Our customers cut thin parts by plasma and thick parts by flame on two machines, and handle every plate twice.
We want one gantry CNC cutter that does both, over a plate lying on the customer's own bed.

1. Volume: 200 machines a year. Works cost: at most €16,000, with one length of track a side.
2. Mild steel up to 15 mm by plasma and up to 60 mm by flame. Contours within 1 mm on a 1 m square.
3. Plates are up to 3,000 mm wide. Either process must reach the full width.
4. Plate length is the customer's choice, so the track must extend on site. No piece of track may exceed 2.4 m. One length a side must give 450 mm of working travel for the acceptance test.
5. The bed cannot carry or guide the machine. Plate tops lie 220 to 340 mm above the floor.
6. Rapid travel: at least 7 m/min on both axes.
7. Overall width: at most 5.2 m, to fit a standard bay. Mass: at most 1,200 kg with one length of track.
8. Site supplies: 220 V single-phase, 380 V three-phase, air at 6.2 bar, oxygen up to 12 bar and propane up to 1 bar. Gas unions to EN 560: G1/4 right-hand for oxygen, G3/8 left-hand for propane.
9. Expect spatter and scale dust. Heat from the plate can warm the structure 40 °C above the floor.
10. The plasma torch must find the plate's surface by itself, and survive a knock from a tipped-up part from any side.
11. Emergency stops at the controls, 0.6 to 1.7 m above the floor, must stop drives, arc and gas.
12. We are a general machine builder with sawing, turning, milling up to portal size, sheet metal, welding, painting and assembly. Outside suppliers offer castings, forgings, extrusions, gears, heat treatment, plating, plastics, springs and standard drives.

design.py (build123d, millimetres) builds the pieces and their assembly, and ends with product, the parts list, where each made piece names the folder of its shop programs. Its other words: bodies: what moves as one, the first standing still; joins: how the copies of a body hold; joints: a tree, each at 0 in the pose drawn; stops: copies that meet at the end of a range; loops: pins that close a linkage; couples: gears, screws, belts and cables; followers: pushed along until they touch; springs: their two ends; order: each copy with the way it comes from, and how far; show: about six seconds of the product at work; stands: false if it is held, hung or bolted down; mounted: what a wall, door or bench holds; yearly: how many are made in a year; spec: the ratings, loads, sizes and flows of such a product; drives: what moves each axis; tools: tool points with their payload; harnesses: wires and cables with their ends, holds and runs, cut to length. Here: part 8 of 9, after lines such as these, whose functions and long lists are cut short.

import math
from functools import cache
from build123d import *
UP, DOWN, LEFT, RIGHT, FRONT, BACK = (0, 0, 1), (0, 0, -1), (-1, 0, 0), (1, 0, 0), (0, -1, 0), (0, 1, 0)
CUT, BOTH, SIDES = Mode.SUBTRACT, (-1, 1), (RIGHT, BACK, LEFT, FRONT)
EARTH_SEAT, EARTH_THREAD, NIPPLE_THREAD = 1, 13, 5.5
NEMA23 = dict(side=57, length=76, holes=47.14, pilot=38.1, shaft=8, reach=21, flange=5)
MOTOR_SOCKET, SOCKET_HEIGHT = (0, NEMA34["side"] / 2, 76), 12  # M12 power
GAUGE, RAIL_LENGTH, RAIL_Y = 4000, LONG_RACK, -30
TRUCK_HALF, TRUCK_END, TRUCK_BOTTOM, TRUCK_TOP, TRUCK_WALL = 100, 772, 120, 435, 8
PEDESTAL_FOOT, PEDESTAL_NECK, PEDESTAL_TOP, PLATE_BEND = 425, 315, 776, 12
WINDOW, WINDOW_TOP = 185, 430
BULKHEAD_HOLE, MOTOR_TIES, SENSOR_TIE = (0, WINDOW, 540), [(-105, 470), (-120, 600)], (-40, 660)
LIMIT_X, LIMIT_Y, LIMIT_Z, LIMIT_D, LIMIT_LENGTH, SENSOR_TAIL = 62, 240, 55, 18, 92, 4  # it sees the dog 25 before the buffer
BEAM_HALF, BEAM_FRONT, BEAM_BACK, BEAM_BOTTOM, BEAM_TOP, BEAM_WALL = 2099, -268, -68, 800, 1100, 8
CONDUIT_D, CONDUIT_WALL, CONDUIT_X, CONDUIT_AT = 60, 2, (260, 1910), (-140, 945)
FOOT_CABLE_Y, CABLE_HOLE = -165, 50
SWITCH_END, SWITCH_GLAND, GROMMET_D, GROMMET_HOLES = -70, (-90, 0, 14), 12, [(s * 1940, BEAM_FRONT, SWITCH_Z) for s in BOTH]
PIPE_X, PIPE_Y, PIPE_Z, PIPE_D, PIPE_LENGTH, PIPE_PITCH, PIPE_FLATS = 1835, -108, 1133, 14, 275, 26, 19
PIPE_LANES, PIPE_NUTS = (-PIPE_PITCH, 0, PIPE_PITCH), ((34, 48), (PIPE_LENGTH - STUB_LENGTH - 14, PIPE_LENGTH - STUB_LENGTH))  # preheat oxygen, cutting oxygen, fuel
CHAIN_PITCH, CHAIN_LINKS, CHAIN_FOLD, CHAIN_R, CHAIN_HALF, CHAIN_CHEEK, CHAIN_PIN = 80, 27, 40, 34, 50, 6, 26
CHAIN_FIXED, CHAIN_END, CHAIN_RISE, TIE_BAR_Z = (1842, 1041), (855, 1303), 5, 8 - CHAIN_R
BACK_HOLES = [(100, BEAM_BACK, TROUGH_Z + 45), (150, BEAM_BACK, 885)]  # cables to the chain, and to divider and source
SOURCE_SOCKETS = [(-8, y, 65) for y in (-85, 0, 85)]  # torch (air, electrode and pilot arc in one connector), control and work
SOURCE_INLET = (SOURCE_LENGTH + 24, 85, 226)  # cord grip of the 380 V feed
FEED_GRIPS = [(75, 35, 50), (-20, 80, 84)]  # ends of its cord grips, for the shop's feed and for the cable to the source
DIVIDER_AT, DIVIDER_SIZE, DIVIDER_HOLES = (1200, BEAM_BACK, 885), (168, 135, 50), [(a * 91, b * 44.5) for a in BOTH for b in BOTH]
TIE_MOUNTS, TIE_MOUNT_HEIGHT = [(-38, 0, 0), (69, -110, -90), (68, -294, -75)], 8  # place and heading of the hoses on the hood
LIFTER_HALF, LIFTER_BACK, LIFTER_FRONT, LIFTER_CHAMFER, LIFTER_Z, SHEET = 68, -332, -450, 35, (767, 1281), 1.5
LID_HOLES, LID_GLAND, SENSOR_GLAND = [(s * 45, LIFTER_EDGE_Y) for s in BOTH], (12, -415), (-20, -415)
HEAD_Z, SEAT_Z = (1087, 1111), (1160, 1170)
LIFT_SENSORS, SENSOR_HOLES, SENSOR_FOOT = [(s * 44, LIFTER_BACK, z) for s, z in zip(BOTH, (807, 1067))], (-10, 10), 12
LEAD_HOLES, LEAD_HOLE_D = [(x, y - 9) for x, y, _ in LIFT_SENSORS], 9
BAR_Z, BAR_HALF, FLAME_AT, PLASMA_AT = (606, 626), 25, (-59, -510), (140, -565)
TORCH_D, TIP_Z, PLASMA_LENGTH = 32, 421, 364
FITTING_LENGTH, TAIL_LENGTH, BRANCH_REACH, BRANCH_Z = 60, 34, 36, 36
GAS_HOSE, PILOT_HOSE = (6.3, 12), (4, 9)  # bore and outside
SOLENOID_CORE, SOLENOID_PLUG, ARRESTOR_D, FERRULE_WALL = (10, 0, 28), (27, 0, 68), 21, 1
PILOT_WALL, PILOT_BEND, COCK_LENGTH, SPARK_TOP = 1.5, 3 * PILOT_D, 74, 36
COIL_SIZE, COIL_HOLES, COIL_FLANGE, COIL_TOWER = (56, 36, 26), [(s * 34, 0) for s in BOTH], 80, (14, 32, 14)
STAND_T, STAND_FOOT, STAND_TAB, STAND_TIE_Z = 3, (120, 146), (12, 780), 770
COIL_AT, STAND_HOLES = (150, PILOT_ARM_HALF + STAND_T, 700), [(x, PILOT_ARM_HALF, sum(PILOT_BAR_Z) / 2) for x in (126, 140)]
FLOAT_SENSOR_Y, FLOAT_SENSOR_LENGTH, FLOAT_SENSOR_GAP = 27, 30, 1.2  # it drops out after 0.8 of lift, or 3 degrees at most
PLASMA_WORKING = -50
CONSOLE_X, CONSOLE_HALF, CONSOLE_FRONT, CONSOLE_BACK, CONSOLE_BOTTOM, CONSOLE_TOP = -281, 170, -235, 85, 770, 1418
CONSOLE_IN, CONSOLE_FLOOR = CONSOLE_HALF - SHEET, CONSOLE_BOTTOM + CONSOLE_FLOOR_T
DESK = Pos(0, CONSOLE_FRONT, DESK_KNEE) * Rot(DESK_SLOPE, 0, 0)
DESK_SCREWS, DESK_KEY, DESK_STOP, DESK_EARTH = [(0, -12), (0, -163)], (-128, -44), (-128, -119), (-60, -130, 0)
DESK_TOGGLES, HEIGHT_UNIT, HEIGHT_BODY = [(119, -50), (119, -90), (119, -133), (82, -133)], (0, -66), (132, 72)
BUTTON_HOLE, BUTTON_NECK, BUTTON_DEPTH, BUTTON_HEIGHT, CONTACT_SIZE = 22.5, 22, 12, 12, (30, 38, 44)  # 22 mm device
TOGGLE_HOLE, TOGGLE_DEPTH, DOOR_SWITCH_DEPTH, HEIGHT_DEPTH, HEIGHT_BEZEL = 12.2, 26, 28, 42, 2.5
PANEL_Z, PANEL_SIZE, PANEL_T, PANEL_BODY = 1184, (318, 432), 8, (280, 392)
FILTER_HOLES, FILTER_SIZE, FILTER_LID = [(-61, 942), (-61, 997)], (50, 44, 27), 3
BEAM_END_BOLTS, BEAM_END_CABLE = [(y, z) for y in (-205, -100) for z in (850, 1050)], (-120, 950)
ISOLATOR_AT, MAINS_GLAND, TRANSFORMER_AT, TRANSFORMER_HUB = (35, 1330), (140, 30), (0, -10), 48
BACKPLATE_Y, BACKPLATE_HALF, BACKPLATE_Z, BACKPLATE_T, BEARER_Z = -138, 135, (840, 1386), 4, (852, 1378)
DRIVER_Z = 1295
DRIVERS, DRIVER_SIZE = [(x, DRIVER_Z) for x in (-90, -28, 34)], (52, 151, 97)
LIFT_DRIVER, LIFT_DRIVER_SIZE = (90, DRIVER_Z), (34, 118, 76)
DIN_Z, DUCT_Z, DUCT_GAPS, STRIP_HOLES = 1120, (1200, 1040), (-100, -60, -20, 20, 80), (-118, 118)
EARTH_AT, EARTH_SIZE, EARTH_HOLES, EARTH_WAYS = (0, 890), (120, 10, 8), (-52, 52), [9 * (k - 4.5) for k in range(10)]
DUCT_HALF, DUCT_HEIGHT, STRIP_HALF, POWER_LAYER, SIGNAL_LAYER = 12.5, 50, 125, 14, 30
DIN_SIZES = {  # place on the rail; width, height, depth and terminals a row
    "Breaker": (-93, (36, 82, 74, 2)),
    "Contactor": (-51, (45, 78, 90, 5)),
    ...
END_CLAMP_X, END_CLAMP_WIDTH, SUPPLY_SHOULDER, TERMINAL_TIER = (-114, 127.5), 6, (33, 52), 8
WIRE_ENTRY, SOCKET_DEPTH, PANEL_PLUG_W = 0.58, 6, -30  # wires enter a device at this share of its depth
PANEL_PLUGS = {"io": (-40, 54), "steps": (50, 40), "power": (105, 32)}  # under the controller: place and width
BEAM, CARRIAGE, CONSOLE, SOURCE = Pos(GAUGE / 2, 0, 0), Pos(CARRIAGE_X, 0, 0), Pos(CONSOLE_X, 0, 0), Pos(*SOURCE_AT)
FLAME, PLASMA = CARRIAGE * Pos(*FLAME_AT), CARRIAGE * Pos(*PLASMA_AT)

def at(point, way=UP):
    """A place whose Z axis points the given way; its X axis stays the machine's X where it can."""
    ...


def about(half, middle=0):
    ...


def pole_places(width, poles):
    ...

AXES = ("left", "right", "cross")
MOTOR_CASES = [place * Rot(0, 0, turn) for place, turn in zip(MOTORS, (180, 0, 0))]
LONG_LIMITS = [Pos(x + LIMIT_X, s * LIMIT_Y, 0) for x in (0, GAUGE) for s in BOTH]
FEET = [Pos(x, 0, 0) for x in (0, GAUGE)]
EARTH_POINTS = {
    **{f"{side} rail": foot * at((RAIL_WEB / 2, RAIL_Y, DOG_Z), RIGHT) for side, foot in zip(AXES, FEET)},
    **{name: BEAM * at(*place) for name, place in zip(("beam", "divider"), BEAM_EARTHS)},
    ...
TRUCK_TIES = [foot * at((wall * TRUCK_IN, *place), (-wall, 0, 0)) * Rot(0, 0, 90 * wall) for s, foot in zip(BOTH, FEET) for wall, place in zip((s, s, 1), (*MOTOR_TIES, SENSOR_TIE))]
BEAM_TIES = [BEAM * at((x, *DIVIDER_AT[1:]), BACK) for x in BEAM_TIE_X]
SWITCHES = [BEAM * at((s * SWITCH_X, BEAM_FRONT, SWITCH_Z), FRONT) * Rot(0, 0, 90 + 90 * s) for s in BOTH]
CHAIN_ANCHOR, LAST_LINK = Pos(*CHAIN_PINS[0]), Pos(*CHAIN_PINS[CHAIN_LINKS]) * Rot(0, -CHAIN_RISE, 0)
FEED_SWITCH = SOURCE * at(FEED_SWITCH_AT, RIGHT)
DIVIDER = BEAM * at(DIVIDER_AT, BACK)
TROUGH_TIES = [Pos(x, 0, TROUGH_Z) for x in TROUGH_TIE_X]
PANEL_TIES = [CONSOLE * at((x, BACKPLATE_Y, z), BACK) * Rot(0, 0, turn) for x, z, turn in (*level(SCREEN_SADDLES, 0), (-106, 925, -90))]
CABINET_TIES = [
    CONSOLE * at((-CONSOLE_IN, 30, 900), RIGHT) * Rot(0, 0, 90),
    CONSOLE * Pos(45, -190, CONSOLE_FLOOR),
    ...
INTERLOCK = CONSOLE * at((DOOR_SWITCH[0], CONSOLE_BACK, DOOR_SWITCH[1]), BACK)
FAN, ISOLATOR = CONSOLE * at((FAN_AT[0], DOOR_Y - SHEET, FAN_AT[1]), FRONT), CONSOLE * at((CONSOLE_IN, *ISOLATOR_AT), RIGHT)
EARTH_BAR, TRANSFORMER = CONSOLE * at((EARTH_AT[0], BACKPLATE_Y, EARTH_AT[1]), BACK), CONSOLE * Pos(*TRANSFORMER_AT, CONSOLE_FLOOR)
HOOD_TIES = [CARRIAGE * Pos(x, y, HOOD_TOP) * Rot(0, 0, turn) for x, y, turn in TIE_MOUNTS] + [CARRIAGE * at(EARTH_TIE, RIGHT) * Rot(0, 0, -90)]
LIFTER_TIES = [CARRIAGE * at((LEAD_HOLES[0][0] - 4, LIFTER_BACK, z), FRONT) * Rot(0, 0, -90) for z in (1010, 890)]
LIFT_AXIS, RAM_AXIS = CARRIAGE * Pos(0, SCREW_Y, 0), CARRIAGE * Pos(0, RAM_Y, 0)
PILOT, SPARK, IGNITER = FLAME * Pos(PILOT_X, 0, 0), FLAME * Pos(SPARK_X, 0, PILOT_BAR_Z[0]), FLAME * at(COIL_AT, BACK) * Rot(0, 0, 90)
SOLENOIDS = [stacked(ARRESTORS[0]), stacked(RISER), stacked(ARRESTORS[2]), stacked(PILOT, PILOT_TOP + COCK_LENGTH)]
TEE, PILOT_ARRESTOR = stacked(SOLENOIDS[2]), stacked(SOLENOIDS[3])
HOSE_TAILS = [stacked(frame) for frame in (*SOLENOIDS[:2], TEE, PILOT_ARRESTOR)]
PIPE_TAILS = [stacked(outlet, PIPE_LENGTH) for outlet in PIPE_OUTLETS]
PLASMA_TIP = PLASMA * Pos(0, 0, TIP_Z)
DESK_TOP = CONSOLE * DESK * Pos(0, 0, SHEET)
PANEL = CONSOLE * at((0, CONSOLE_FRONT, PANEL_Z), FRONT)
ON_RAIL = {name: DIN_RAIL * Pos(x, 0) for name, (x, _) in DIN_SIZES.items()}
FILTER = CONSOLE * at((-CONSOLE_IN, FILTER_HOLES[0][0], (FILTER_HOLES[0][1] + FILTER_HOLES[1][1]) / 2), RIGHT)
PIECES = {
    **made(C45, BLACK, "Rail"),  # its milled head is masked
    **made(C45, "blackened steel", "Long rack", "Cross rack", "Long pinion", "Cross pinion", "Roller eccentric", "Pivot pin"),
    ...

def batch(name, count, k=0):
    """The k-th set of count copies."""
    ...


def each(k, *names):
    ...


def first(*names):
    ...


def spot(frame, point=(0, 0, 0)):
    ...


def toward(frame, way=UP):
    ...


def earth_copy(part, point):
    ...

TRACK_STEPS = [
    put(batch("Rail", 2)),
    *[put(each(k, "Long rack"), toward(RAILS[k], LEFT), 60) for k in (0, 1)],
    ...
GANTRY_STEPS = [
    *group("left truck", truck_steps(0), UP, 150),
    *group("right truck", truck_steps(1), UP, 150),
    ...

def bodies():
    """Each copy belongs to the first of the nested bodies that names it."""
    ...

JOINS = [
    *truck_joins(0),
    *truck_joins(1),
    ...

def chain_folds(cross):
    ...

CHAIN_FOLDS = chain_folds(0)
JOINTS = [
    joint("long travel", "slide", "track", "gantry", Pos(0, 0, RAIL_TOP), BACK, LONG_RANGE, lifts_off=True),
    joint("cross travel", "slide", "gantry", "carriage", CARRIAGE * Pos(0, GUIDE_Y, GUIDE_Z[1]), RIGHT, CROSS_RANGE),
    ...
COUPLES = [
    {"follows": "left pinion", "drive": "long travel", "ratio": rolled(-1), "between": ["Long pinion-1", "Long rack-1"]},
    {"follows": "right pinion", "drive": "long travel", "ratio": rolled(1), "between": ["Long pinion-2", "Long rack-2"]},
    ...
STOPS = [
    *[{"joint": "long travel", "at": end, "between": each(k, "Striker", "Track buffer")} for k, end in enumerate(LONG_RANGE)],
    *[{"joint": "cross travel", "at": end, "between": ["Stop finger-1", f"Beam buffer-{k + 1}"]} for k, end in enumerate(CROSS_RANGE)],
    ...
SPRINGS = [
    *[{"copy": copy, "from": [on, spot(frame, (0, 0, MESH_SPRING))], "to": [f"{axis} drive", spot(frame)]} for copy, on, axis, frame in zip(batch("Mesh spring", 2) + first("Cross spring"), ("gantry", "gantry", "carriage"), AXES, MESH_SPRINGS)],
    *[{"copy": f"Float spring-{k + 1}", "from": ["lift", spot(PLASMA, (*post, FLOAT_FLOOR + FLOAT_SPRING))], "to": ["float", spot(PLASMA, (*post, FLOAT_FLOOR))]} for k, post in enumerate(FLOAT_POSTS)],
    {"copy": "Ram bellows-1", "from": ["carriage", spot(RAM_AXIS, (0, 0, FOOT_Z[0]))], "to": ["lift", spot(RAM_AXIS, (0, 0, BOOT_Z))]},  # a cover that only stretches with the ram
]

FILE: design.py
# ---------------------------------------------------------------- hoses and leads

# Supplies, all trailed from the shop:
#   220 V 10 A, floor gland, 3x1.5: isolator, breaker, filter; then the 24 V 6 A supply, and contactor, 60 V 13 A transformer and a fuse for each travel driver
#   380 V 16 A, 4x2.5, and air at 6.2 bar: plasma source and its regulator; the feed goes through its own lockable switch on the source's shelf
#   preheat oxygen 3 bar, cutting oxygen 7 bar, propane 0.5 bar: the three pipes on the beam's right end
# Loads, and what drives them:
#   left and right motors: travel drivers 1 and 2, 4x1.5 screened, through the beam and down the trucks
#   cross and lift motors: travel driver 3 and the lift driver, 4x1.5 screened, through the chain
#   travel drivers: steps from the controller; lift driver: steps from the height controller; 4x0.25 screened, to PUL+ (+5 V), PUL-, DIR+ (+5 V) and DIR-; ENA stays open
#   four gas valves, and the ignition coil beside the pilot's valve: relay board J5, 5x0.75, through the chain; the spark lead is tied to nothing
#   lift limits and float sensor: J5, 3x0.14 screened, through the chain; long and cross limits: J6, 3x0.34 and 2x0.5, through the beam
#   arc start and arc voltage: J7, 4x0.5 screened, by way of the divider; height controller: J4; desk switches: J3
#   torch up and down: from the controller by J2 and J4 to the height controller, for piercing and rapids with either torch
#   both stop buttons and the door switch: two channels of the safety relay, reset by the selector through the contactor's mirror contact
#   the reset also runs through the second pole of each gas toggle, which is shut only when the toggle is off: no reset can open a valve
#   safety relay, fused T2 A: 13-14 drops the contactor, which parts the transformer and the lift driver (T4 A); 23-24 drops the gas valves and both arc start relays, and halts the controller by J2
#   controller and fan: 24 V from the terminal strip; cabinet, door, desk, beam, carriage, pilot, filter, supply, 0 V and the 60 V return: earth bar
#   each travel drive is bonded across its pivot, and each rail has a bolt for the shop's earth rod

VALVE_NETS, TORCH_SENSORS = ["PREHEAT", "CUTTING", "FUEL", "IGNITE"], ["LIFT_LOW", "LIFT_HIGH", "FLOAT"]
LONG_SENSORS, CROSS_SENSORS = ["LEFT_FRONT", "LEFT_REAR", "RIGHT_FRONT", "RIGHT_REAR"], ["CROSS_LEFT", "CROSS_RIGHT"]
ARC_NETS, LIFT_NETS = ["START_A", "START_B", "ARC_PLUS", "ARC_MINUS"], ["TORCH_UP", "TORCH_DOWN"]
RESET_LOOP = ["safety relay.S33", "selector.1", "selector.2", *[f"{net}.{pin}" for net in VALVE_NETS for pin in (3, 4)], "mirror.21", "mirror.22", "safety relay.S34"]
BOARD_PINS = {
    "J1": ["+24V", "GND", "SAFE"],
    "J2": [f"{net}_IN" for net in LONG_SENSORS + CROSS_SENSORS + TORCH_SENSORS] + ["READY", "AUTO", "GND", "GND"] + [f"{net}_ON" for net in VALVE_NETS + ["ARC"]] + ["VALVES", *LIFT_NETS],
    "J3": [f"{net}_ON" for net in VALVE_NETS] + ["GND"],
    "J4": ["SENSE", "GND", "AUTO", "READY", *[f"{net}_IN" for net in TORCH_SENSORS], *LIFT_NETS, *ARC_NETS[2:]],
    "J5": [pin for net in TORCH_SENSORS for pin in ("SENSE", "GND", net)] + VALVE_NETS + ["GND"],
    "J6": [pin for net in LONG_SENSORS for pin in ("SENSE", "GND", net)] + [pin for net in CROSS_SENSORS for pin in ("GND", net)],
    "J7": ARC_NETS,
}


def fitting(copy, frame, point, way=UP, by="fitting", **more):
    return {"on": copy, "by": by, "at": spot(frame, point), "out": toward(frame, way), **more}


def tie(copy, frame, seat, across, way=RIGHT):
    """A bundle of that diameter tied down on a seat at that height."""
    return {"tie": copy, "at": spot(frame, (0, 0, seat + across / 2 + 0.3)), "along": toward(frame, way)}


def driver_plug(k, side, by):
    """The signal (-1), supply (0) or motor (1) terminal of the k-th driver."""
    copy, (x, z), size = (f"Travel driver-{k + 1}", DRIVERS[k], DRIVER_SIZE) if k < len(DRIVERS) else ("Lift driver-1", LIFT_DRIVER, LIFT_DRIVER_SIZE)
    return fitting(copy, CONSOLE * at((x, BACKPLATE_Y, z), BACK), (7, side * size[1] / 5, size[2] + 10), by=by, row=list(UP), keyed="label")


def board_end(reference, **more):
    return {"board": "Relay board-1", "ref": reference, **more}


def board_pin(reference, net, offset=0):
    return str(BOARD_PINS[reference].index(net) + 1 + offset)


def terminals(copy, frame, pins, way, by="ferrule", **more):
    """Wire ends at named points of a frame."""
    middle = sum((Vector(p) for p in pins.values()), Vector()) / len(pins)
    return fitting(copy, frame, middle, way, by, pins={name: spot(frame, p) for name, p in pins.items()}, **more)


def din_row(name, side, marks, copy=None):
    """The upper (-1) or lower (1) terminals of a device on the rail, from the left and tier by tier; a dash is one that this end leaves."""
    width, height, depth, poles = DIN_SIZES[name][1]
    places = [(x, side * height / 2, WIRE_ENTRY * depth + tier) for tier in (0, TERMINAL_TIER) for x in pole_places(width, poles)]
    return terminals(copy or f"{name}-1", ON_RAIL[name], {mark: place for mark, place in zip(marks.split(), places) if mark != "-"}, (0, side, 0))


def isolator_poles(side, depth):
    return terminals("Isolator-1", ISOLATOR, {f"{side}{k + 1}": (8 * s, -22.5, depth) for k, s in enumerate(BOTH)}, FRONT)


def earth_ways(places):
    return terminals("Earth bar-1", EARTH_BAR, {str(k + 1): (x, EARTH_SIZE[1] / 2, EARTH_SIZE[2] / 2) for k, x in enumerate(places)}, BACK)


def earth_ring(point, way, **more):
    frame = EARTH_POINTS[point]
    return fitting(earth_copy("bolt", point), frame, (0, 0, EARTH_SEAT), way, "ring M6", row=toward(frame), **more)


def drive_bond(side):
    return {
        "name": f"{side.capitalize()} drive bond",
        "ends": {part: earth_ring(f"{side} {part}", (0.87, 0, 0.5)) for part in ("truck", "drive")},
        "runs": [["truck", 115, "drive"]],
        "wires": wires("4 mm2 green-yellow flex", 0, "PE, truck.1, drive.1"),
    }


def switch_pins(depth, contacts):
    """Two terminals for each contact, on the back of a switch."""
    return {str(k + 1): (x, y, -depth) for k, (x, y) in enumerate((x, y) for x in pole_places(16, contacts) for y in about(6))}


def pair(copy, place, depth, by, contacts=1):
    return terminals(copy, CONSOLE * DESK * Pos(*place), switch_pins(depth, contacts), DOWN, by)


def controller_plug(name, by):
    return fitting("Controller-1", PANEL, (PANEL_PLUGS[name][0], SOCKET_DEPTH - PANEL_BODY[1] / 2, PANEL_PLUG_W), FRONT, by, row=list(RIGHT))


def cabinet(*point):
    return spot(CONSOLE, point)


def fork(point, way=RIGHT):
    return {"at": list(point), "along": list(way)}


def in_duct(k, x, height):
    return fork(cabinet(x, BACKPLATE_Y + height, DUCT_Z[k]))


def to_device(k, name):
    """Out between the fingers of a duct and up past its cover, for terminals that stand above it."""
    x, (_, _, depth, _) = DIN_SIZES[name]
    return [cabinet(x, BACKPLATE_Y + height, DUCT_Z[k] + BOTH[k] * (DUCT_HALF + 7)) for height in (20, DUCT_HEIGHT) if WIRE_ENTRY * depth > DUCT_HEIGHT + 5]


def dressed(*via, duct=None, **more):
    return {"via": list(via), "dressed": True, **({"in": f"Duct-{duct}"} if duct else {}), **more}


def wires(size, amps, *links):
    """Each link is a net and the terminals that it visits, parted by commas."""
    return [[net, a, b, size, amps] for net, *stops in (link.split(", ") for link in links) for a, b in zip(stops, stops[1:])]


def sensor_cable(net, reference, kind):
    cores = [[name, board_pin(reference, net, pin - 3), str(pin), colour, 0.02] for pin, (name, colour) in enumerate(zip(("SENSE", "GND", net), SENSOR_CORES), 1)]
    return {"kind": kind, "from": reference, "to": net, "cores": cores[-int(kind[0]) :]}


def lift_plug(k, way, mate):
    return {"by": "JST SM 3", "body": "carriage", "at": spot(CARRIAGE, (BOTH[k] * 44, -382, SEAT_Z[1] + 28)), "out": list(way), "row": list(RIGHT), "mates": mate, "fitted_in_place": True, "keyed": "label"}

def lift_sensor_lead(k, run, holds):
    net = TORCH_SENSORS[k]
    return {
        "name": f"Lift sensor lead {k + 1}",
        "after": "Lift sensor screw-1",
        "ends": {"plug": lift_plug(k, BACK, f"Gantry loom.{net}"), "sensor": fitting(f"Lift sensor-{k + 1}", CARRIAGE, (*LEAD_HOLES[k], LIFT_SENSORS[k][2] + 8), by="lead")},
        "holds": holds,
        "runs": [["plug", *run, "sensor"]],
        "cables": [{"kind": "3x0.25 cable", "from": "plug", "to": "sensor", "cores": [[name, str(pin), str(pin), colour, 0.02] for pin, (name, colour) in enumerate(zip(("SENSE", "GND", net), SENSOR_CORES), 1)]}],
    }


def step_cable(axis, source, first_pin):
    cores = [[f"{axis} {line}", str(first_pin + k), str(k + 1), colour, 0.02] for k, (line, colour) in enumerate(STEP_LINES.items())]
    return {"kind": "4x0.25 screened cable", "from": source, "to": f"{axis} steps", "cores": cores}


def arc_cable(start, end):
    cores = [[net, str(k + 1), str(k + 1), colour, 0.1] for k, (net, colour) in enumerate(zip(ARC_NETS, PHASES.values()))]
    return {"kind": "4x0.5 screened cable", "from": start, "to": end, "cores": cores}


def feed_cable(start, end, phases):
    cores = [[net, str(k + 1), str(k + 1), colour, amps] for k, (net, colour, amps) in enumerate(zip((*phases, "PE"), ("brown", "black", "grey", "green-yellow"), (14, 14, 14, 0)))]
    return {"kind": "4x2.5 rubber cable", "d": 12.5, "from": start, "to": end, "cores": cores}


def motor_plug(k, way):
    return fitting(f"Travel motor case-{k + 1}", MOTOR_CASES[k] * Pos(*MOTOR_SOCKET), (0, SOCKET_HEIGHT, 0), BACK, "M12 power 4", exit=list(way))


def through_conduit(side, lane):
    """Its two mouths from left to right, for a bundle that lies so far behind its middle."""
    return [spot(BEAM, (x, CONDUIT_AT[0] + lane, CONDUIT_AT[1] - 10)) for x in sorted(side * x for x in CONDUIT_X)]


def truck_tie(n, across):
    return tie(f"Truck tie mount-{n + 1}", TRUCK_TIES[n], TIE_MOUNT_HEIGHT, across)


def motor_cable(name, amps):
    cores = [[f"{name} {phase}", str(pin + 1), str(pin + 1), colour, amps] for pin, (phase, colour) in enumerate(PHASES.items())]
    return {"kind": "grey 4x1.5 screened chain cable", "d": MOTOR_CABLE_D, "from": f"{name} driver", "to": f"{name} motor", "cores": cores}


HOSE_D, TORCH_LEAD_D, SPARK_LEAD_D, MOTOR_CABLE_D, LOOM_D = GAS_HOSE[1], 14, 5, 8.8, 37
GASES, PHASES = {"preheat": "blue", "cutting": "blue", "fuel": "red"}, {"A+": "brown", "A-": "white", "B+": "black", "B-": "grey"}
COILS, ALL_AXES, SENSOR_CORES = (*GASES, "pilot"), (*AXES, "lift"), ("brown", "blue", "black")
STEP_LINES = {"PUL+": "brown", "PUL-": "white", "DIR+": "green", "DIR-": "yellow"}  # ways 1 to 4 of a driver's signal plug; its source holds both + lines at 5 V
COIL_COPIES = batch("Solenoid coil", 2) + batch("Fuel solenoid coil", 2)
THROUGH_FEET = [[[x, FOOT_CABLE_Y, z] for z in (BEAM_BOTTOM + 30, PEDESTAL_TOP - 30)] for x in (0, GAUGE)]
THROUGH_LIFTER = [[spot(CARRIAGE, (*hole, z)) for z in (SEAT_Z[1], HEAD_Z[1] + 5)] for hole in LEAD_HOLES]
HARNESSES = [
    {
        "name": "Gantry loom",
        "after": "Transformer nut-1",
        "ends": {
            **{f"{gas} inlet": fitting(tail, frame, (0, 0, TAIL_LENGTH)) for gas, tail, frame in zip(GASES, ("Hose tail-3", "Hose tail-4", "Fuel hose tail-2"), PIPE_TAILS)},
            **{f"{gas} valve": fitting(tail, frame, (0, 0, TAIL_LENGTH), after="Holder screw-1") for gas, tail, frame in zip(GASES, ("Hose tail-1", "Hose tail-2", "Fuel hose tail-1"), HOSE_TAILS)},
            "source": fitting("Source bezel-1", SOURCE, SOURCE_SOCKETS[0], LEFT),
            "torch": fitting("Plasma torch body-1", PLASMA_TIP, (0, 0, PLASMA_LENGTH), after="Holder screw-1"),
            **{f"{axis} driver": driver_plug(k, 1, "pluggable 5.08 4") for k, axis in enumerate(ALL_AXES)},
            **{f"{axis} motor": motor_plug(k, way) for k, (axis, way) in enumerate(zip(AXES, (UP, UP, RIGHT)))},
            "J5": board_end("J5", fitted_in_place=True),
            **{net: lift_plug(k, FRONT, f"Lift sensor lead {k + 1}.plug") for k, net in enumerate(TORCH_SENSORS[:2])},
            "FLOAT": fitting("Float sensor-1", PLASMA, (0, FLOAT_SENSOR_Y, BAR_Z[0] - FLOAT_SENSOR_GAP - FLOAT_SENSOR_LENGTH - SENSOR_TAIL), DOWN, "lead", after="Holder screw-1"),
            "valve cores": {"by": "strip", "body": "flame torch", "at": spot(FLAME, (-4, 36, 1023)), "along": list(DOWN), "after": "Holder screw-1"},
            **{f"{gas} coil": fitting(COIL_COPIES[k], SOLENOIDS[k], SOLENOID_PLUG, by="screw", row=toward(SOLENOIDS[k], BACK), pitch=5, after="Holder screw-1") for k, gas in enumerate(COILS)},
            "igniter": fitting("Ignition coil-1", IGNITER, (-COIL_SIZE[0] / 2, 0, COIL_TOWER[2]), LEFT, "lead", row=list(RIGHT), pitch=4, after="Holder screw-1"),
            "earth bar": earth_ways(EARTH_WAYS[8:9]),
            "carriage earth": earth_ring("carriage", (0.2, 0.93, 0.3)),
            "lift motor": fitting("Lift motor case-1", LIFT_AXIS, (LID_GLAND[0], -NEMA23["side"] / 2, SEAT_Z[1] + 60), (0, -0.6, 0.8), "solder", row=list(RIGHT), pitch=3, fitted_in_place=True),
        },
        "holds": {
            **{f"trough {k + 1}": tie(f"Trough tie mount-{k + 1}", TROUGH_TIES[k], TIE_MOUNT_HEIGHT, across, LEFT) for k, across in enumerate((25, 30, 30))},
            **{f"hood {k + 1}": tie(f"Hose saddle-{k + 1}", HOOD_TIES[k], TIE_MOUNT_HEIGHT, LOOM_D, way) for k, way in enumerate((RIGHT, RIGHT, (0.99, 0, -0.14)))},
            "hood side": tie("Tie mount-1", HOOD_TIES[3], TIE_MOUNT_HEIGHT, 4.2),
            **{f"{axis} truck {n + 1}": truck_tie(3 * k + n, MOTOR_CABLE_D) for k, axis in enumerate(AXES[:2]) for n in (0, 1)},
            "panel": tie("Screen saddle-1", PANEL_TIES[0], TIE_MOUNT_HEIGHT, 22),
            "anchor": tie("Chain anchor-1", CHAIN_ANCHOR, TIE_BAR_Z, LOOM_D, LEFT),
            "chain": tie("Chain last link-1", LAST_LINK, TIE_BAR_Z, LOOM_D, LEFT),
            "gland": {"by": "Gland-1", "at": spot(CARRIAGE, (*LID_GLAND, LIFTER_Z[1] + 15)), "along": list(DOWN)},
            "sensor gland": {"by": "Gland-2", "at": spot(CARRIAGE, (*SENSOR_GLAND, LIFTER_Z[1] + 15)), "along": list(DOWN)},
            "stand": tie("Igniter stand-1", FLAME * at((*COIL_AT[:2], STAND_TIE_Z), BACK), 0, 6, BACK),
            "parting": fork(spot(FLAME, (11, -3, 1099)), DOWN),
        },
        "runs": [
            *[[f"{gas} inlet", 300 - 20 * k, spot(BEAM, (PIPE_X - 62 + 2 * k, PIPE_Y + PIPE_LANES[k] + 45, PIPE_Z)), "trough 1"] for k, gas in enumerate(GASES)],
            ["source", 335, "trough 2"],
            {"via": ["trough 1", 495, "trough 2", 655, "trough 3", 662, "anchor"], "cover": "white ties"},
            {"via": ["anchor", CHAIN_PITCH * CHAIN_LINKS, "chain"], "chain": True},
            {"via": ["chain", 242, "hood 1", 172, "hood 2", 186, "hood 3"], "cover": "white ties"},
            {"via": ["hood 3", 770, *[spot(FLAME, point) for point in ((220, 130, 1312), (315, 40, 1229), (340, -10, 1150), (114, -20, 1130))], "parting"], "cover": "white ties"},
            *[["parting", length, f"{gas} valve"] for gas, length in zip(GASES, (139, 75, 75))],
            ["parting", 505, *[spot(FLAME, point) for point in ((42, 30, 985), (120, 60, 895), (235, -5, 905))], "torch"],
            *[[f"{name} driver", length, "panel"] for name, length in zip((*AXES, "lift"), (520, 500, 500, 510))],
            ["panel", 485, cabinet(CONSOLE_HALF, *BEAM_END_CABLE), *THROUGH_FEET[0], "left truck 2"],
            ["panel", 4570, cabinet(CONSOLE_HALF, *BEAM_END_CABLE), *through_conduit(-1, -2), *through_conduit(1, 8), *THROUGH_FEET[1], "right truck 2"],
            *[[f"{axis} truck 2", 132, f"{axis} truck 1", 155, f"{axis} motor"] for axis in AXES[:2]],
            {"via": ["panel", 2695, *through_conduit(-1, 13), spot(BEAM, BACK_HOLES[0]), "anchor"], "cover": "ties"},
            ["earth bar", 200, cabinet(35, -115, 855), cabinet(50, -85, 895), "panel"],
            ["hood 3", 175, spot(CARRIAGE, (100, -325, 1330)), "hood side", 90, "carriage earth"],
            ["hood 1", 225, spot(CARRIAGE, (68, -40, 1412)), "cross motor"],
            ["hood 3", 200, "gland", 72, "lift motor"],
            {"via": ["J5", 225, cabinet(20, -50, 925), cabinet(30, -95, 950), "panel"], "cover": "ties"},
            ["hood 3", 190, "sensor gland"],
            ["sensor gland", 120, "LIFT_LOW"],
            ["sensor gland", 140, "LIFT_HIGH"],
            ["parting", 740, *[spot(PLASMA, point) for point in ((-60, 95, 960), (25, 70, 760), (42, 66, 600), (25, 52, 535))], "FLOAT"],
            ["parting", 91, "valve cores"],
            *[{"via": ["valve cores", length, f"{gas} coil"], "cover": "sleeve"} for gas, length in zip(COILS, (95, 95, 115, 330))],
            {"via": ["valve cores", 320, "stand", 46, "igniter"], "cover": "sleeve"},
        ],
        "cables": [
            *[{"kind": f"{colour} rubber gas hose", "d": HOSE_D, "from": f"{gas} inlet", "to": f"{gas} valve"} for gas, colour in GASES.items()],
            {"kind": "black air hose with the torch's power and pilot arc cores", "d": TORCH_LEAD_D, "from": "source", "to": "torch", "cores": [["ELECTRODE", "1", "1", "black 16 mm2", 50], ["PILOT_ARC", "2", "2", "red 1.5 mm2", 5]]},
            *[motor_cable(axis, 6) for axis in AXES],
            motor_cable("lift", 4.2),
            *[sensor_cable(net, "J5", "3x0.14 screened chain cable") for net in TORCH_SENSORS],
            {"kind": "5x0.75 chain cable", "from": "J5", "to": "valve cores", "cores": [[net, board_pin("J5", VALVE_NETS[0], k), str(k + 1), "black", 1] for k, net in enumerate(VALVE_NETS + ["GND"])]},
        ],
        "wires": [
            *wires("0.5 mm2 black silicone", 0.4, *[f"{net}, valve cores.{k + 1}, {gas} coil.1" for k, (net, gas) in enumerate(zip(VALVE_NETS, COILS))], "IGNITE, valve cores.4, igniter.1"),
            *wires("0.5 mm2 blue silicone", 0.4, *[f"GND, valve cores.5, {gas} coil.2" for gas in COILS], "GND, valve cores.5, igniter.2"),
            *wires("4 mm2 green-yellow flex", 0, "PE, earth bar.1, carriage earth.1"),
            *wires("1 mm2 green-yellow silicone", 0, "PE, carriage earth.1, igniter.3"),
        ],
    },
    {
        "name": "Spark lead",
        "ends": {"igniter": fitting("Ignition coil-1", IGNITER, COIL_TOWER, BACK, "mould"), "electrode": fitting("Spark electrode-1", SPARK, (0, 0, SPARK_TOP), by="lead")},
        "runs": [["igniter", 170, "electrode"]],
        "cables": [{"kind": "black silicone ignition cable", "d": SPARK_LEAD_D, "from": "igniter", "to": "electrode"}],
    },
    {
        "name": "Spark return",
        "ends": {"igniter": fitting("Ignition coil-1", IGNITER, (COIL_SIZE[0] / 2, 0, COIL_TOWER[2]), RIGHT, "lead"), "pilot earth": earth_ring("pilot", (0, 0.6, 0.8))},
        "runs": [["igniter", 155, "pilot earth"]],
        "wires": wires("1 mm2 green-yellow silicone", 0, "PE, igniter.1, pilot earth.1"),
    },
    lift_sensor_lead(0, [205, *THROUGH_LIFTER[0], "tie 1", 120, "tie 2", 76], {f"tie {k + 1}": tie(f"Lifter tie mount-{k + 1}", mount, TIE_MOUNT_HEIGHT, 4.3) for k, mount in enumerate(LIFTER_TIES)}),
    lift_sensor_lead(1, [140, *THROUGH_LIFTER[1]], {}),
    {
        "name": "Sensor loom",
        "after": "Transformer nut-1",
        "ends": {
            **{reference: board_end(reference, fitted_in_place=True) for reference in ("J6", "J7")},
            **{net: fitting(f"Long limit sensor-{k + 1}", LONG_LIMITS[k], (0, 0, LIMIT_Z + LIMIT_LENGTH + SENSOR_TAIL), by="lead") for k, net in enumerate(LONG_SENSORS)},
            **{net: fitting(f"Limit gland-{k + 1}", SWITCHES[k], SWITCH_GLAND, LEFT, "screw", row=list(UP), pitch=2.4) for k, net in enumerate(CROSS_SENSORS)},
            "divider": fitting("Voltage divider-1", DIVIDER, (-DIVIDER_SIZE[0] / 2, 0, 30), LEFT, "M12 4"),
        },
        "holds": {
            "panel": tie("Screen saddle-2", PANEL_TIES[1], TIE_MOUNT_HEIGHT, 16),
            **{name: fork((x, CONDUIT_AT[0] - 5, z)) for name, x, z in (("left end", -40, 920), ("outlet", GAUGE / 2, 925), ("right end", GAUGE - 70, 928))},
            **{f"{side} truck": truck_tie(3 * k + 2, 9.4) for k, side in enumerate(AXES[:2])},
            **{f"beam {k + 1}": tie(f"Beam tie mount-{k + 1}", mount, TIE_MOUNT_HEIGHT, 6.2) for k, mount in enumerate(BEAM_TIES)},
        },
        "runs": [
            {"via": ["J6", 235, cabinet(-20, -50, 915), cabinet(50, -100, 905), "panel"], "cover": "ties"},
            ["J7", 295, cabinet(50, -55, 965), cabinet(15, -65, 925), cabinet(50, -110, 915), "panel"],
            {"via": ["panel", 150, cabinet(175, -112, 936), "left end", 2105, *through_conduit(-1, -14), "outlet", 1990, *through_conduit(1, -8), "right end"], "cover": "ties"},
            ["left end", 385, *THROUGH_FEET[0], "left truck"],
            ["right end", 410, *THROUGH_FEET[1], "right truck"],
            *[[f"{AXES[k // 2]} truck", length, spot(FEET[k // 2], (8, BOTH[k % 2] * (WINDOW + TRUCK_WALL), BULKHEAD_HOLE[2] - 10)), net] for k, (net, length) in enumerate(zip(LONG_SENSORS, 2 * (640, 715)))],
            *[[f"{side} end", length, *[spot(BEAM, (x, y + depth, z)) for depth in (20, 0)], net] for side, length, (x, y, z), net in zip(AXES, (238, 203), GROMMET_HOLES, CROSS_SENSORS)],
            ["outlet", 384, spot(BEAM, BACK_HOLES[1]), "beam 1", 301, "beam 2", 301, "beam 3", 135, "divider"],
        ],
        "cables": [*[sensor_cable(net, "J6", "3x0.34 cable") for net in LONG_SENSORS], *[sensor_cable(net, "J6", "2x0.5 cable") for net in CROSS_SENSORS], arc_cable("J7", "divider")],
    },
    {
        "name": "Mains cord",
        "after": "Transformer nut-1",
        "ends": {
            "mains": {"by": "open", "body": "gantry", "at": cabinet(*MAINS_GLAND, CONSOLE_BOTTOM - 60), "out": list(UP)},
            "cores": {"by": "strip", "body": "gantry", "at": cabinet(*MAINS_GLAND, CONSOLE_FLOOR + 40), "along": list(UP)},
            "isolator": isolator_poles("L", -24),
            "earth bar": earth_ways(EARTH_WAYS[-1:]),
        },
        "holds": {
            "gland": {"by": "Gland-3", "at": cabinet(*MAINS_GLAND, CONSOLE_BOTTOM - 12), "along": list(UP)},
            "foot": fork(cabinet(*MAINS_GLAND, 840), UP),
            **{f"wall {k}": tie(f"Cabinet tie mount-{k + 1}", CABINET_TIES[k], TIE_MOUNT_HEIGHT, 6) for k in (4, 5)},
        },
        "runs": [
            ["mains", 48, "gland", 55, "cores"],
            dressed("cores", 27, "foot", 151, "wall 4", 150, "wall 5", 163, "isolator", cover="sleeve"),
            dressed("foot", 241, cabinet(125, -90, 845), cabinet(45, -125, 850), "earth bar"),
        ],
        "cables": [{"kind": "3x1.5 rubber cable", "d": 8.8, "from": "mains", "to": "cores", "cores": [["L", "1", "1", "brown", 7], ["N", "2", "2", "blue", 7], ["PE", "3", "3", "green-yellow", 0]]}],
        "wires": [*wires("1.5 mm2 brown", 7, "L, cores.1, isolator.L1"), *wires("1.5 mm2 blue", 7, "N, cores.2, isolator.L2"), *wires("1.5 mm2 green-yellow", 0, "PE, cores.3, earth bar.1")],
    },
    {
        "name": "Power loom",
        "after": "Transformer nut-1",
        "ends": {
            "isolator": isolator_poles("T", -40),
            "breaker in": din_row("Breaker", -1, "1 3"),
            "breaker out": din_row("Breaker", 1, "2 4"),
            "contactor out": din_row("Contactor", 1, "2 4 6"),
            "contactor in": din_row("Contactor", -1, "1 3 5 A1 A2"),
            "safety relay": din_row("Safety relay", -1, "A1 A2 13 14"),
            "gas contact": din_row("Safety relay", 1, "- - - - - - 23 24"),
            "supply in": din_row("Control supply", 1, "L - N - PE", "Supply terminals-1"),
            "supply out": din_row("Control supply", -1, "P1 P2 M1 M2 M3", "Supply terminals-2"),
            "fuses out": din_row("Fuse block", -1, "1 2 3"),
            "fuses in": din_row("Fuse block", 1, "- 2"),
            "control fuses out": din_row("Control fuses", -1, "1 2"),
            "control fuses in": din_row("Control fuses", 1, "1"),
            "strip top": din_row("Terminal strip", -1, "1 2 3 4 - 6 7 8 9"),  # bridged in threes: 60 V return, +24 V, 0 V
            "strip bottom": din_row("Terminal strip", 1, "1 2 - 4 5 - - 8 9"),
            "filter": terminals("Filter terminals-1", FILTER * Pos(0, 0, FILTER_SIZE[2] + FILTER_LID), {"L": (-14, 10, 0), "PE": (0, 10, 0), "N": (14, 10, 0), "L'": (-14, -10, 0), "N'": (14, -10, 0)}, UP, "spade 6.3"),
            "transformer": fitting("Transformer-1", TRANSFORMER, (-35, -35, 64), by="lead", row=list(RIGHT), pitch=4),
            "earth bar": earth_ways(EARTH_WAYS[:7]),
            "beam earth": earth_ring("beam", (0, 0.8, 0.6), after=earth_copy("bolt", "beam")),
            "floor earth": earth_ring("floor", (0, -0.8, 0.6)),
            "door earth": earth_ring("door", (-0.9, -0.44, 0), after="@door"),
            "fan": fitting("Fan-1", FAN, (-24, 40, 18), BACK, "lead", row=list(RIGHT), pitch=2.5, after="@door"),
            "J1": board_end("J1"),
            **{f"{axis} supply": driver_plug(k, 0, "pluggable 5.08 2") for k, axis in enumerate(ALL_AXES)},
        },
        "holds": {
            "riser": tie("Panel tie mount-1", PANEL_TIES[2], TIE_MOUNT_HEIGHT, 12),
            "wall": tie("Cabinet tie mount-1", CABINET_TIES[0], TIE_MOUNT_HEIGHT, 8),
            "door": {**tie("Cabinet tie mount-4", CABINET_TIES[3], TIE_MOUNT_HEIGHT, 8), "after": "@door"},
            "root": fork(cabinet(-110, -115, 865), UP),
            "tap": fork(cabinet(-106, -122, 969), UP),
            **{f"upper {k}": in_duct(0, x, POWER_LAYER) for k, (x, _) in enumerate(DIN_SIZES.values()) if k < 6},
            **{f"lower {k}": in_duct(1, x, POWER_LAYER) for k, (x, _) in enumerate(DIN_SIZES.values()) if k < 5},
            "corner": in_duct(1, -106, POWER_LAYER),
            "lower 5": in_duct(1, DUCT_GAPS[-1], POWER_LAYER),
            "mouth": in_duct(0, -110, POWER_LAYER),
            **{f"{axis} fork": fork(cabinet(x + 7, 5, z)) for axis, (x, z) in zip(AXES, DRIVERS)},
        },
        "runs": [
            dressed("root", 62, "riser", 44, "tap", cover="ties"),
            dressed("root", 220, cabinet(-125, -90, 850), cabinet(-135, 45, 850), "wall", cover="ties"),
            {"via": ["wall", 195, cabinet(-128, 62, 985), "door"], "cover": "spiral"},
            ["door", 37, "door earth"],
            ["door", 140, "fan"],
            dressed("root", 100, "floor earth"),
            dressed("root", 132, cabinet(-35, -45, 870), "transformer"),
            dressed("root", 118, cabinet(-20, -128, 855), "earth bar"),
            dressed("earth bar", 198, cabinet(20, -125, 855), cabinet(140, -92, 865), "beam earth"),
            dressed("tap", 84, cabinet(-100, -61, 969), "filter"),
            dressed("tap", 72, "corner", cover="ties"),
            dressed("corner", 13, "lower 0", 42, "lower 1", 35, "lower 2", 34, "lower 3", 31, "lower 4", 31, "lower 5", duct=2),
            dressed("lower 5", 54, "strip bottom"),
            dressed("lower 5", 80, *[cabinet(110, BACKPLATE_Y + POWER_LAYER, DUCT_Z[1] + z) for z in (0, 20)], "control fuses in"),
            dressed("upper 5", 76, *[cabinet(110, BACKPLATE_Y + POWER_LAYER, DUCT_Z[0] - z) for z in (0, 20)], "control fuses out"),
            *[dressed(f"lower {k}", length, end) for k, length, end in ((0, 47, "breaker out"), (1, 57, "contactor out"), (1, 32, "J1"), (4, 51, "fuses in"))],
            dressed("lower 2", 80, *to_device(1, "Safety relay"), "gas contact"),
            dressed("lower 3", 66, *to_device(1, "Control supply"), "supply in"),
            dressed("corner", 217, *[cabinet(-140, BACKPLATE_Y + POWER_LAYER, z) for z in DUCT_Z[::-1]], "mouth", cover="ties"),
            dressed("mouth", 17, "upper 0", 42, "upper 1", 35, "upper 2", 34, "upper 3", 31, "upper 4", 36, "upper 5", duct=1),
            *[dressed(f"upper {k}", length, *to_device(0, name), end) for k, (name, length, end) in enumerate(zip(DIN_SIZES, (47, 56, 72, 67, 50, 54), ("breaker in", "contactor in", "safety relay", "supply out", "fuses out", "strip top")))],
            dressed("upper 5", 306, cabinet(137, BACKPLATE_Y + POWER_LAYER, DUCT_Z[0]), cabinet(128, ISOLATOR_AT[0], DUCT_Z[0]), "isolator", cover="ties"),
            dressed("mouth", 234, cabinet(-138, BACKPLATE_Y + 28, DUCT_Z[0]), cabinet(-138, -70, DUCT_Z[0]), cabinet(-128, 5, DRIVERS[0][1]), "left fork", 62, "right fork", 62, "cross fork", 100, cabinet(LIFT_DRIVER[0] + 7, 5, LIFT_DRIVER[1]), "lift supply", cover="ties"),
            *[dressed(f"{axis} fork", 27, f"{axis} supply") for axis in AXES],
        ],
        "wires": [
            *wires("1.5 mm2 brown", 7, "L1, isolator.T1, breaker in.1", "L2, breaker out.2, filter.L", "L3, filter.L', supply in.L, contactor in.1", "L4, contactor out.2, transformer.1"),
            *wires("1.5 mm2 blue", 7, "N1, isolator.T2, breaker in.3", "N2, breaker out.4, filter.N", "N3, filter.N', supply in.N, contactor in.3", "N4, contactor out.4, transformer.2"),
            *wires("1.5 mm2 green-yellow", 0, *[f"PE, earth bar.{k + 1}, {end}" for k, end in enumerate(("filter.PE", "supply in.PE", "door earth.1"))]),
            *wires("2.5 mm2 green-yellow", 0, "PE, earth bar.4, floor earth.1", "PE, earth bar.5, beam earth.1"),
            *wires("2.5 mm2 black", 10, "AC1, transformer.3, fuses in.2", "AC2, transformer.4, strip bottom.1"),
            *wires("1 mm2 black", 3.3, *[f"{axis} AC1, fuses out.{k + 1}, {axis} supply.1" for k, axis in enumerate(AXES)], *[f"AC2, strip top.{k + 1}, {axis} supply.2" for k, axis in enumerate(AXES)]),
            *wires("1 mm2 red", 4.5, "+24V, supply out.P1, strip top.4", "+24V, supply out.P2, control fuses in.1"),
            *wires("1 mm2 red", 3, "LIFT_FEED, control fuses out.1, contactor in.5", "LIFT_SUPPLY, contactor out.6, lift supply.1"),
            *wires("1.5 mm2 green-yellow", 0, "PE>GND, earth bar.6, supply out.M3"),
            *wires("2.5 mm2 green-yellow", 0, "PE>AC2, earth bar.7, strip bottom.2"),
            *wires("1 mm2 white", 4, "GND, supply out.M1, strip top.7", "GND, strip top.8, lift supply.2"),
            *wires("0.75 mm2 red", 1.5, "+24V, strip top.6, safety relay.A1", "+24V, strip bottom.4, J1.1", "SAFE_FEED, safety relay.13, control fuses out.2, gas contact.23", "DRIVES, safety relay.14, contactor in.A1", "SAFE, gas contact.24, J1.3"),
            *wires("0.75 mm2 white", 1.5, "GND, supply out.M2, safety relay.A2", "GND, strip top.9, contactor in.A2", "GND, strip bottom.8, J1.2"),
            *wires("0.5 mm2 red flex", 0.1, "+24V, strip bottom.5, fan.1"),
            *wires("0.5 mm2 white flex", 0.1, "GND, strip bottom.9, fan.2"),
        ],
    },
    {
        "name": "Control loom",
        "after": "Transformer nut-1",
        "ends": {
            **{reference: board_end(reference) for reference in ("J3", "J4")},
            "strip": din_row("Terminal strip", 1, "- - - - - 6 7"),
            "safety relay": din_row("Safety relay", 1, "S11 S12 S33 S34 S21 S22"),
            "mirror": din_row("Contactor", 1, "- - - 21 22"),
            "controller": controller_plug("power", "pluggable 5.08 6"),
            "steps": controller_plug("steps", "D-sub 15"),
            "height": fitting("Height controller-1", DESK_TOP, (*HEIGHT_UNIT, -HEIGHT_DEPTH), DOWN, "pluggable 3.81 15", row=list(RIGHT)),
            "selector": pair("Contact block-1", DESK_KEY, CONTACT_SIZE[2], "ferrule"),
            "stop": pair("Contact block-2", DESK_STOP, CONTACT_SIZE[2], "ferrule", 2),
            **{net: pair(f"Toggle switch-{k + 1}", DESK_TOGGLES[k], TOGGLE_DEPTH - SHEET, "screw", 2) for k, net in enumerate(VALVE_NETS)},
            "earth bar": earth_ways(EARTH_WAYS[7:8]),
            "desk earth": earth_ring("desk", (0.6, 0, 0.8)),
            "door switch": terminals("Door switch-1", INTERLOCK, switch_pins(DOOR_SWITCH_DEPTH, 2), DOWN, "screw"),
            **{f"{axis} steps": driver_plug(k, -1, "pluggable 3.81 6") for k, axis in enumerate(ALL_AXES)},
        },
        "holds": {
            **{f"duct {k}": in_duct(1, x, SIGNAL_LAYER) for k, x in enumerate((-20, 22, 84))},
            "side": fork(cabinet(152, -158, DUCT_Z[1]), UP),
            **{name: tie(f"Cabinet tie mount-{k + 1}", CABINET_TIES[k], TIE_MOUNT_HEIGHT, 12, LEFT) for k, name in enumerate(("lower side", "upper side"), 6)},
            "buttons": tie("Cabinet tie mount-9", CABINET_TIES[8], TIE_MOUNT_HEIGHT, 5, LEFT),
            "desk": fork(cabinet(120, -200, 830), DOWN),
            "floor": tie("Cabinet tie mount-2", CABINET_TIES[1], TIE_MOUNT_HEIGHT, 10, LEFT),
            "sill": tie("Cabinet tie mount-3", CABINET_TIES[2], TIE_MOUNT_HEIGHT, 4),
            **{f"{axis} fork": fork(cabinet(x + 55, 20, z + 60), LEFT) for axis, (x, z) in zip(AXES[1:], DRIVERS[1:])},
            "lift fork": fork(cabinet(135, 4, DRIVER_Z + 60), (-0.85, 0.53, 0)),
        },
        "runs": [
            *[dressed(f"duct {k}", length, end) for k, length, end in ((0, 36, "J3"), (1, 38, "J4"), (2, 52, "strip"))],
            dressed("duct 0", 68, *to_device(1, "Safety relay"), "safety relay"),
            dressed("duct 0", 48, cabinet(-30, BACKPLATE_Y + SIGNAL_LAYER + 6, DUCT_Z[1] + DUCT_HALF + 5), "mirror"),
            dressed("duct 0", 42, "duct 1", 62, "duct 2", duct=2),
            dressed("duct 2", 113, cabinet(150, BACKPLATE_Y + SIGNAL_LAYER, DUCT_Z[1]), "side", cover="spiral"),
            {"via": ["side", 230, "desk", 94, "floor"], "cover": "spiral"},
            *[["desk", length, end] for end, length in zip(("controller", "steps", *VALVE_NETS), (155, 155, 85, 100, 130, 135))],
            ["height", 125, "floor", 112, "buttons"],
            *[["buttons", 135, end] for end in ("selector", "stop")],
            ["buttons", 160, "desk earth"],
            ["earth bar", 160, cabinet(20, -128, 815), "floor"],
            ["desk", 160, "sill", 125, "door switch"],
            {"via": ["side", 150, "lower side", 120, "upper side", 125, "lift fork", 50, "cross fork", 62, "right fork", 145, "left steps"], "cover": "ties"},
            *[[f"{axis} fork", length, f"{axis} steps"] for axis, length in zip(ALL_AXES[1:], (80, 80, 80))],
        ],
        "cables": [*[step_cable(axis, "steps", len(STEP_LINES) * k + 1) for k, axis in enumerate(AXES)], step_cable("lift", "height", len(BOARD_PINS["J4"]) + 1)],
        "wires": [
            *wires("0.75 mm2 red", 1.3, "+24V, strip.6, controller.1"),
            *wires("0.75 mm2 white", 1.3, "GND, strip.7, controller.2"),
            *wires("1.5 mm2 green-yellow flex", 0, "PE, earth bar.1, desk earth.1"),
            *wires("0.5 mm2 yellow", 0.1, "STOP1, safety relay.S11, stop.1", "STOP2, stop.2, controller.3", "STOP3, controller.4, door switch.1", "STOP4, door switch.2, safety relay.S12"),
            *wires("0.5 mm2 pink", 0.1, "STOP5, safety relay.S21, stop.3", "STOP6, stop.4, controller.5", "STOP7, controller.6, door switch.3", "STOP8, door switch.4, safety relay.S22"),
            *wires("0.5 mm2 violet", 0.1, *[f"RESET{k + 1}, {start}, {end}" for k, (start, end) in enumerate(zip(RESET_LOOP[::2], RESET_LOOP[1::2]))]),
            *wires("0.5 mm2 grey", 0.1, *[f"{net}_ON, J3.{k + 1}, {net}.1" for k, net in enumerate(VALVE_NETS)]),
            *wires("0.5 mm2 white", 0.1, ", ".join(["GND, J3.5", *[f"{net}.2" for net in VALVE_NETS]])),
            *wires("0.25 mm2 orange", 0.2, *[f"{net}, J4.{k + 1}, height.{k + 1}" for k, net in enumerate(BOARD_PINS["J4"])]),
        ],
    },
    {
        "name": "Controller cable",
        "after": "Transformer nut-1",
        "ends": {"J2": board_end("J2"), "controller": controller_plug("io", "D-sub 25")},
        "runs": [["J2", 400, cabinet(-65, -45, 935), cabinet(-70, -105, 835), cabinet(-55, -165, 820), "controller"]],
        "cables": [{"kind": "25x0.14 screened data cable", "d": 8, "from": "J2", "to": "controller", "amps": 0.1}],
    },
    {
        "name": "Divider cable",
        "ends": {"divider": fitting("Voltage divider-1", DIVIDER, (DIVIDER_SIZE[0] / 2, -40, 30), RIGHT, "lead"), "source": fitting("Source bezel-1", SOURCE, SOURCE_SOCKETS[1], LEFT, "M17 4")},
        "runs": [["divider", 370, spot(SOURCE, (-100, -120, -60)), "source"]],
        "cables": [arc_cable("divider", "source")],
    },
    {
        "name": "Divider earth",
        "ends": {"divider": fitting("Voltage divider-1", DIVIDER, (DIVIDER_SIZE[0] / 2, 0, 15), RIGHT, "lead"), "beam": earth_ring("divider", (-0.95, 0, 0.3))},
        "runs": [["divider", 70, "beam"]],
        "wires": wires("2.5 mm2 green-yellow", 0, "PE, divider.1, beam.1"),
    },
    *[drive_bond(side) for side in AXES[:2]],
    {
        "name": "Source feed",
        "ends": {"switch": fitting("Source switch-1", FEED_SWITCH, FEED_GRIPS[0], RIGHT, "lead"), "shop": {"by": "open", "body": "gantry", "at": spot(FEED_SWITCH * Pos(*FEED_GRIPS[0]), (60, -170, 120)), "out": list(UP)}},
        "runs": [["switch", 255, "shop"]],
        "cables": [feed_cable("shop", "switch", ("U", "V", "W"))],
    },
    {
        "name": "Source cable",
        "ends": {"source": fitting("Source case-1", SOURCE, SOURCE_INLET, RIGHT, "lead"), "switch": fitting("Source switch-1", FEED_SWITCH, FEED_GRIPS[1], BACK, "screw", row=list(BACK), pitch=5)},
        "runs": [["source", 255, "switch"]],
        "cables": [feed_cable("switch", "source", ("U1", "V1", "W1"))],
    },
    {
        "name": "Pilot hose",
        "ends": {"tee": fitting("Fuel tee-1", TEE, (BRANCH_REACH, 0, BRANCH_Z), RIGHT), "pilot": fitting("Pilot hose tail-1", HOSE_TAILS[3], (0, 0, TAIL_LENGTH))},
        "runs": [["tee", 185, "pilot"]],
        "cables": [{"kind": "black rubber gas hose", "d": PILOT_HOSE[1], "from": "tee", "to": "pilot"}],
    },
    {
        "name": "Work lead",
        "ends": {"source": fitting("Source bezel-1", SOURCE, SOURCE_SOCKETS[2], LEFT, "lead"), "table": {"by": "open", "body": "gantry", "at": [GAUGE - 112, 656, 25], "out": [0, -0.35, 0.94]}},
        "runs": [["source", 1480, spot(SOURCE, (-70, 150, 40)), spot(SOURCE, (120, 200, -110)), [GAUGE - 130, 420, 700], [GAUGE - 112, 507, 430], "table"]],
        "wires": [["WORK", "source.1", "table.1", "16 mm2 black flex", 50]],
    },
]


# ---------------------------------------------------------------- show


def traverse(points):
    """Moves along (cross, long) points, the chain rolling with the carriage."""
    return [{"move": {"cross travel": round(x, 3), "long travel": round(y, 3), **{f"chain {n + 1}": round(fold - CHAIN_FOLDS[n], 4) for n, fold in enumerate(chain_folds(x))}}, "seconds": 0.14, "steady": True} for x, y in points]


def rapid(start, end, steps):
    return traverse([[a + (b - a) * math.sin(math.pi * k / (2 * steps)) ** 2 for a, b in zip(start, end)] for k in range(1, steps + 1)])


DISC_X, DISC_R, DISC_STEPS, RAPID_STEPS, CUT_HEIGHT = 1000, 250, 20, 6, -150
PIERCE = (DISC_X - DISC_R, RAIL_Y)
SHOW = [
    {"move": {"plasma height": PLASMA_WORKING}, "seconds": 0.4},
    *rapid((0, 0), PIERCE, RAPID_STEPS),
    {"move": {"lift": CUT_HEIGHT}, "seconds": 0.7},
    *traverse([(DISC_X - DISC_R * math.cos(k * math.tau / DISC_STEPS), RAIL_Y - DISC_R * math.sin(k * math.tau / DISC_STEPS)) for k in range(1, DISC_STEPS + 1)]),
    {"move": {"lift": 0}, "seconds": 0.7},
    *rapid(PIERCE, (0, 0), RAPID_STEPS),
    {"move": {"plasma height": 0}, "seconds": 0.4},
]

# Travel thrust: 3.5 Nm running and 8.5 holding, x 10 x 0.95, on a pitch radius of 25. Lift: 1 and 1.9 Nm on Tr16x4 at 35%.
THRUST, PEAK_THRUST, LIFT_THRUST, RAPID = 1300, 3200, 500, 133

product = {
    "name": "Gantry CNC plasma and flame cutter",
    "yearly": 200,
    "pieces": PIECES,
    "bodies": bodies(),
    "joins": JOINS,

    "joints": JOINTS,
    "stops": STOPS,
    "couples": COUPLES,
    "springs": SPRINGS,
    "harnesses": HARNESSES,
    "loops": [{"between": [f"link {CHAIN_LINKS}", "carriage"], "at": spot(LAST_LINK), "axis": list(BACK)}],
    "followers": [{"joint": f"{axis} limit", "between": [f"Limit lever-{k + 1}", "Carriage plate-1"], "toward": -1} for k, axis in enumerate(AXES[:2])],
    "drives": [
        *[{"joint": name, "by": each(k, "Travel motor case", "Travel motor shaft"), "rated": THRUST, "peak": PEAK_THRUST, "speed": RAPID} for k, name in enumerate(("long travel", "long travel", "cross travel"))],
        {"joint": "lift", "by": first("Lift motor case", "Lift motor shaft"), "rated": LIFT_THRUST, "peak": 1000, "speed": 40},
    ],
    "tools": [{"on": "Torch bar-1", "at": spot(PLASMA_TIP), "payload_kg": 10}],
    "stands": False,
    "mounted": batch("Rail", 2),
    "order": TRACK_STEPS + GANTRY_STEPS,
    "show": SHOW,
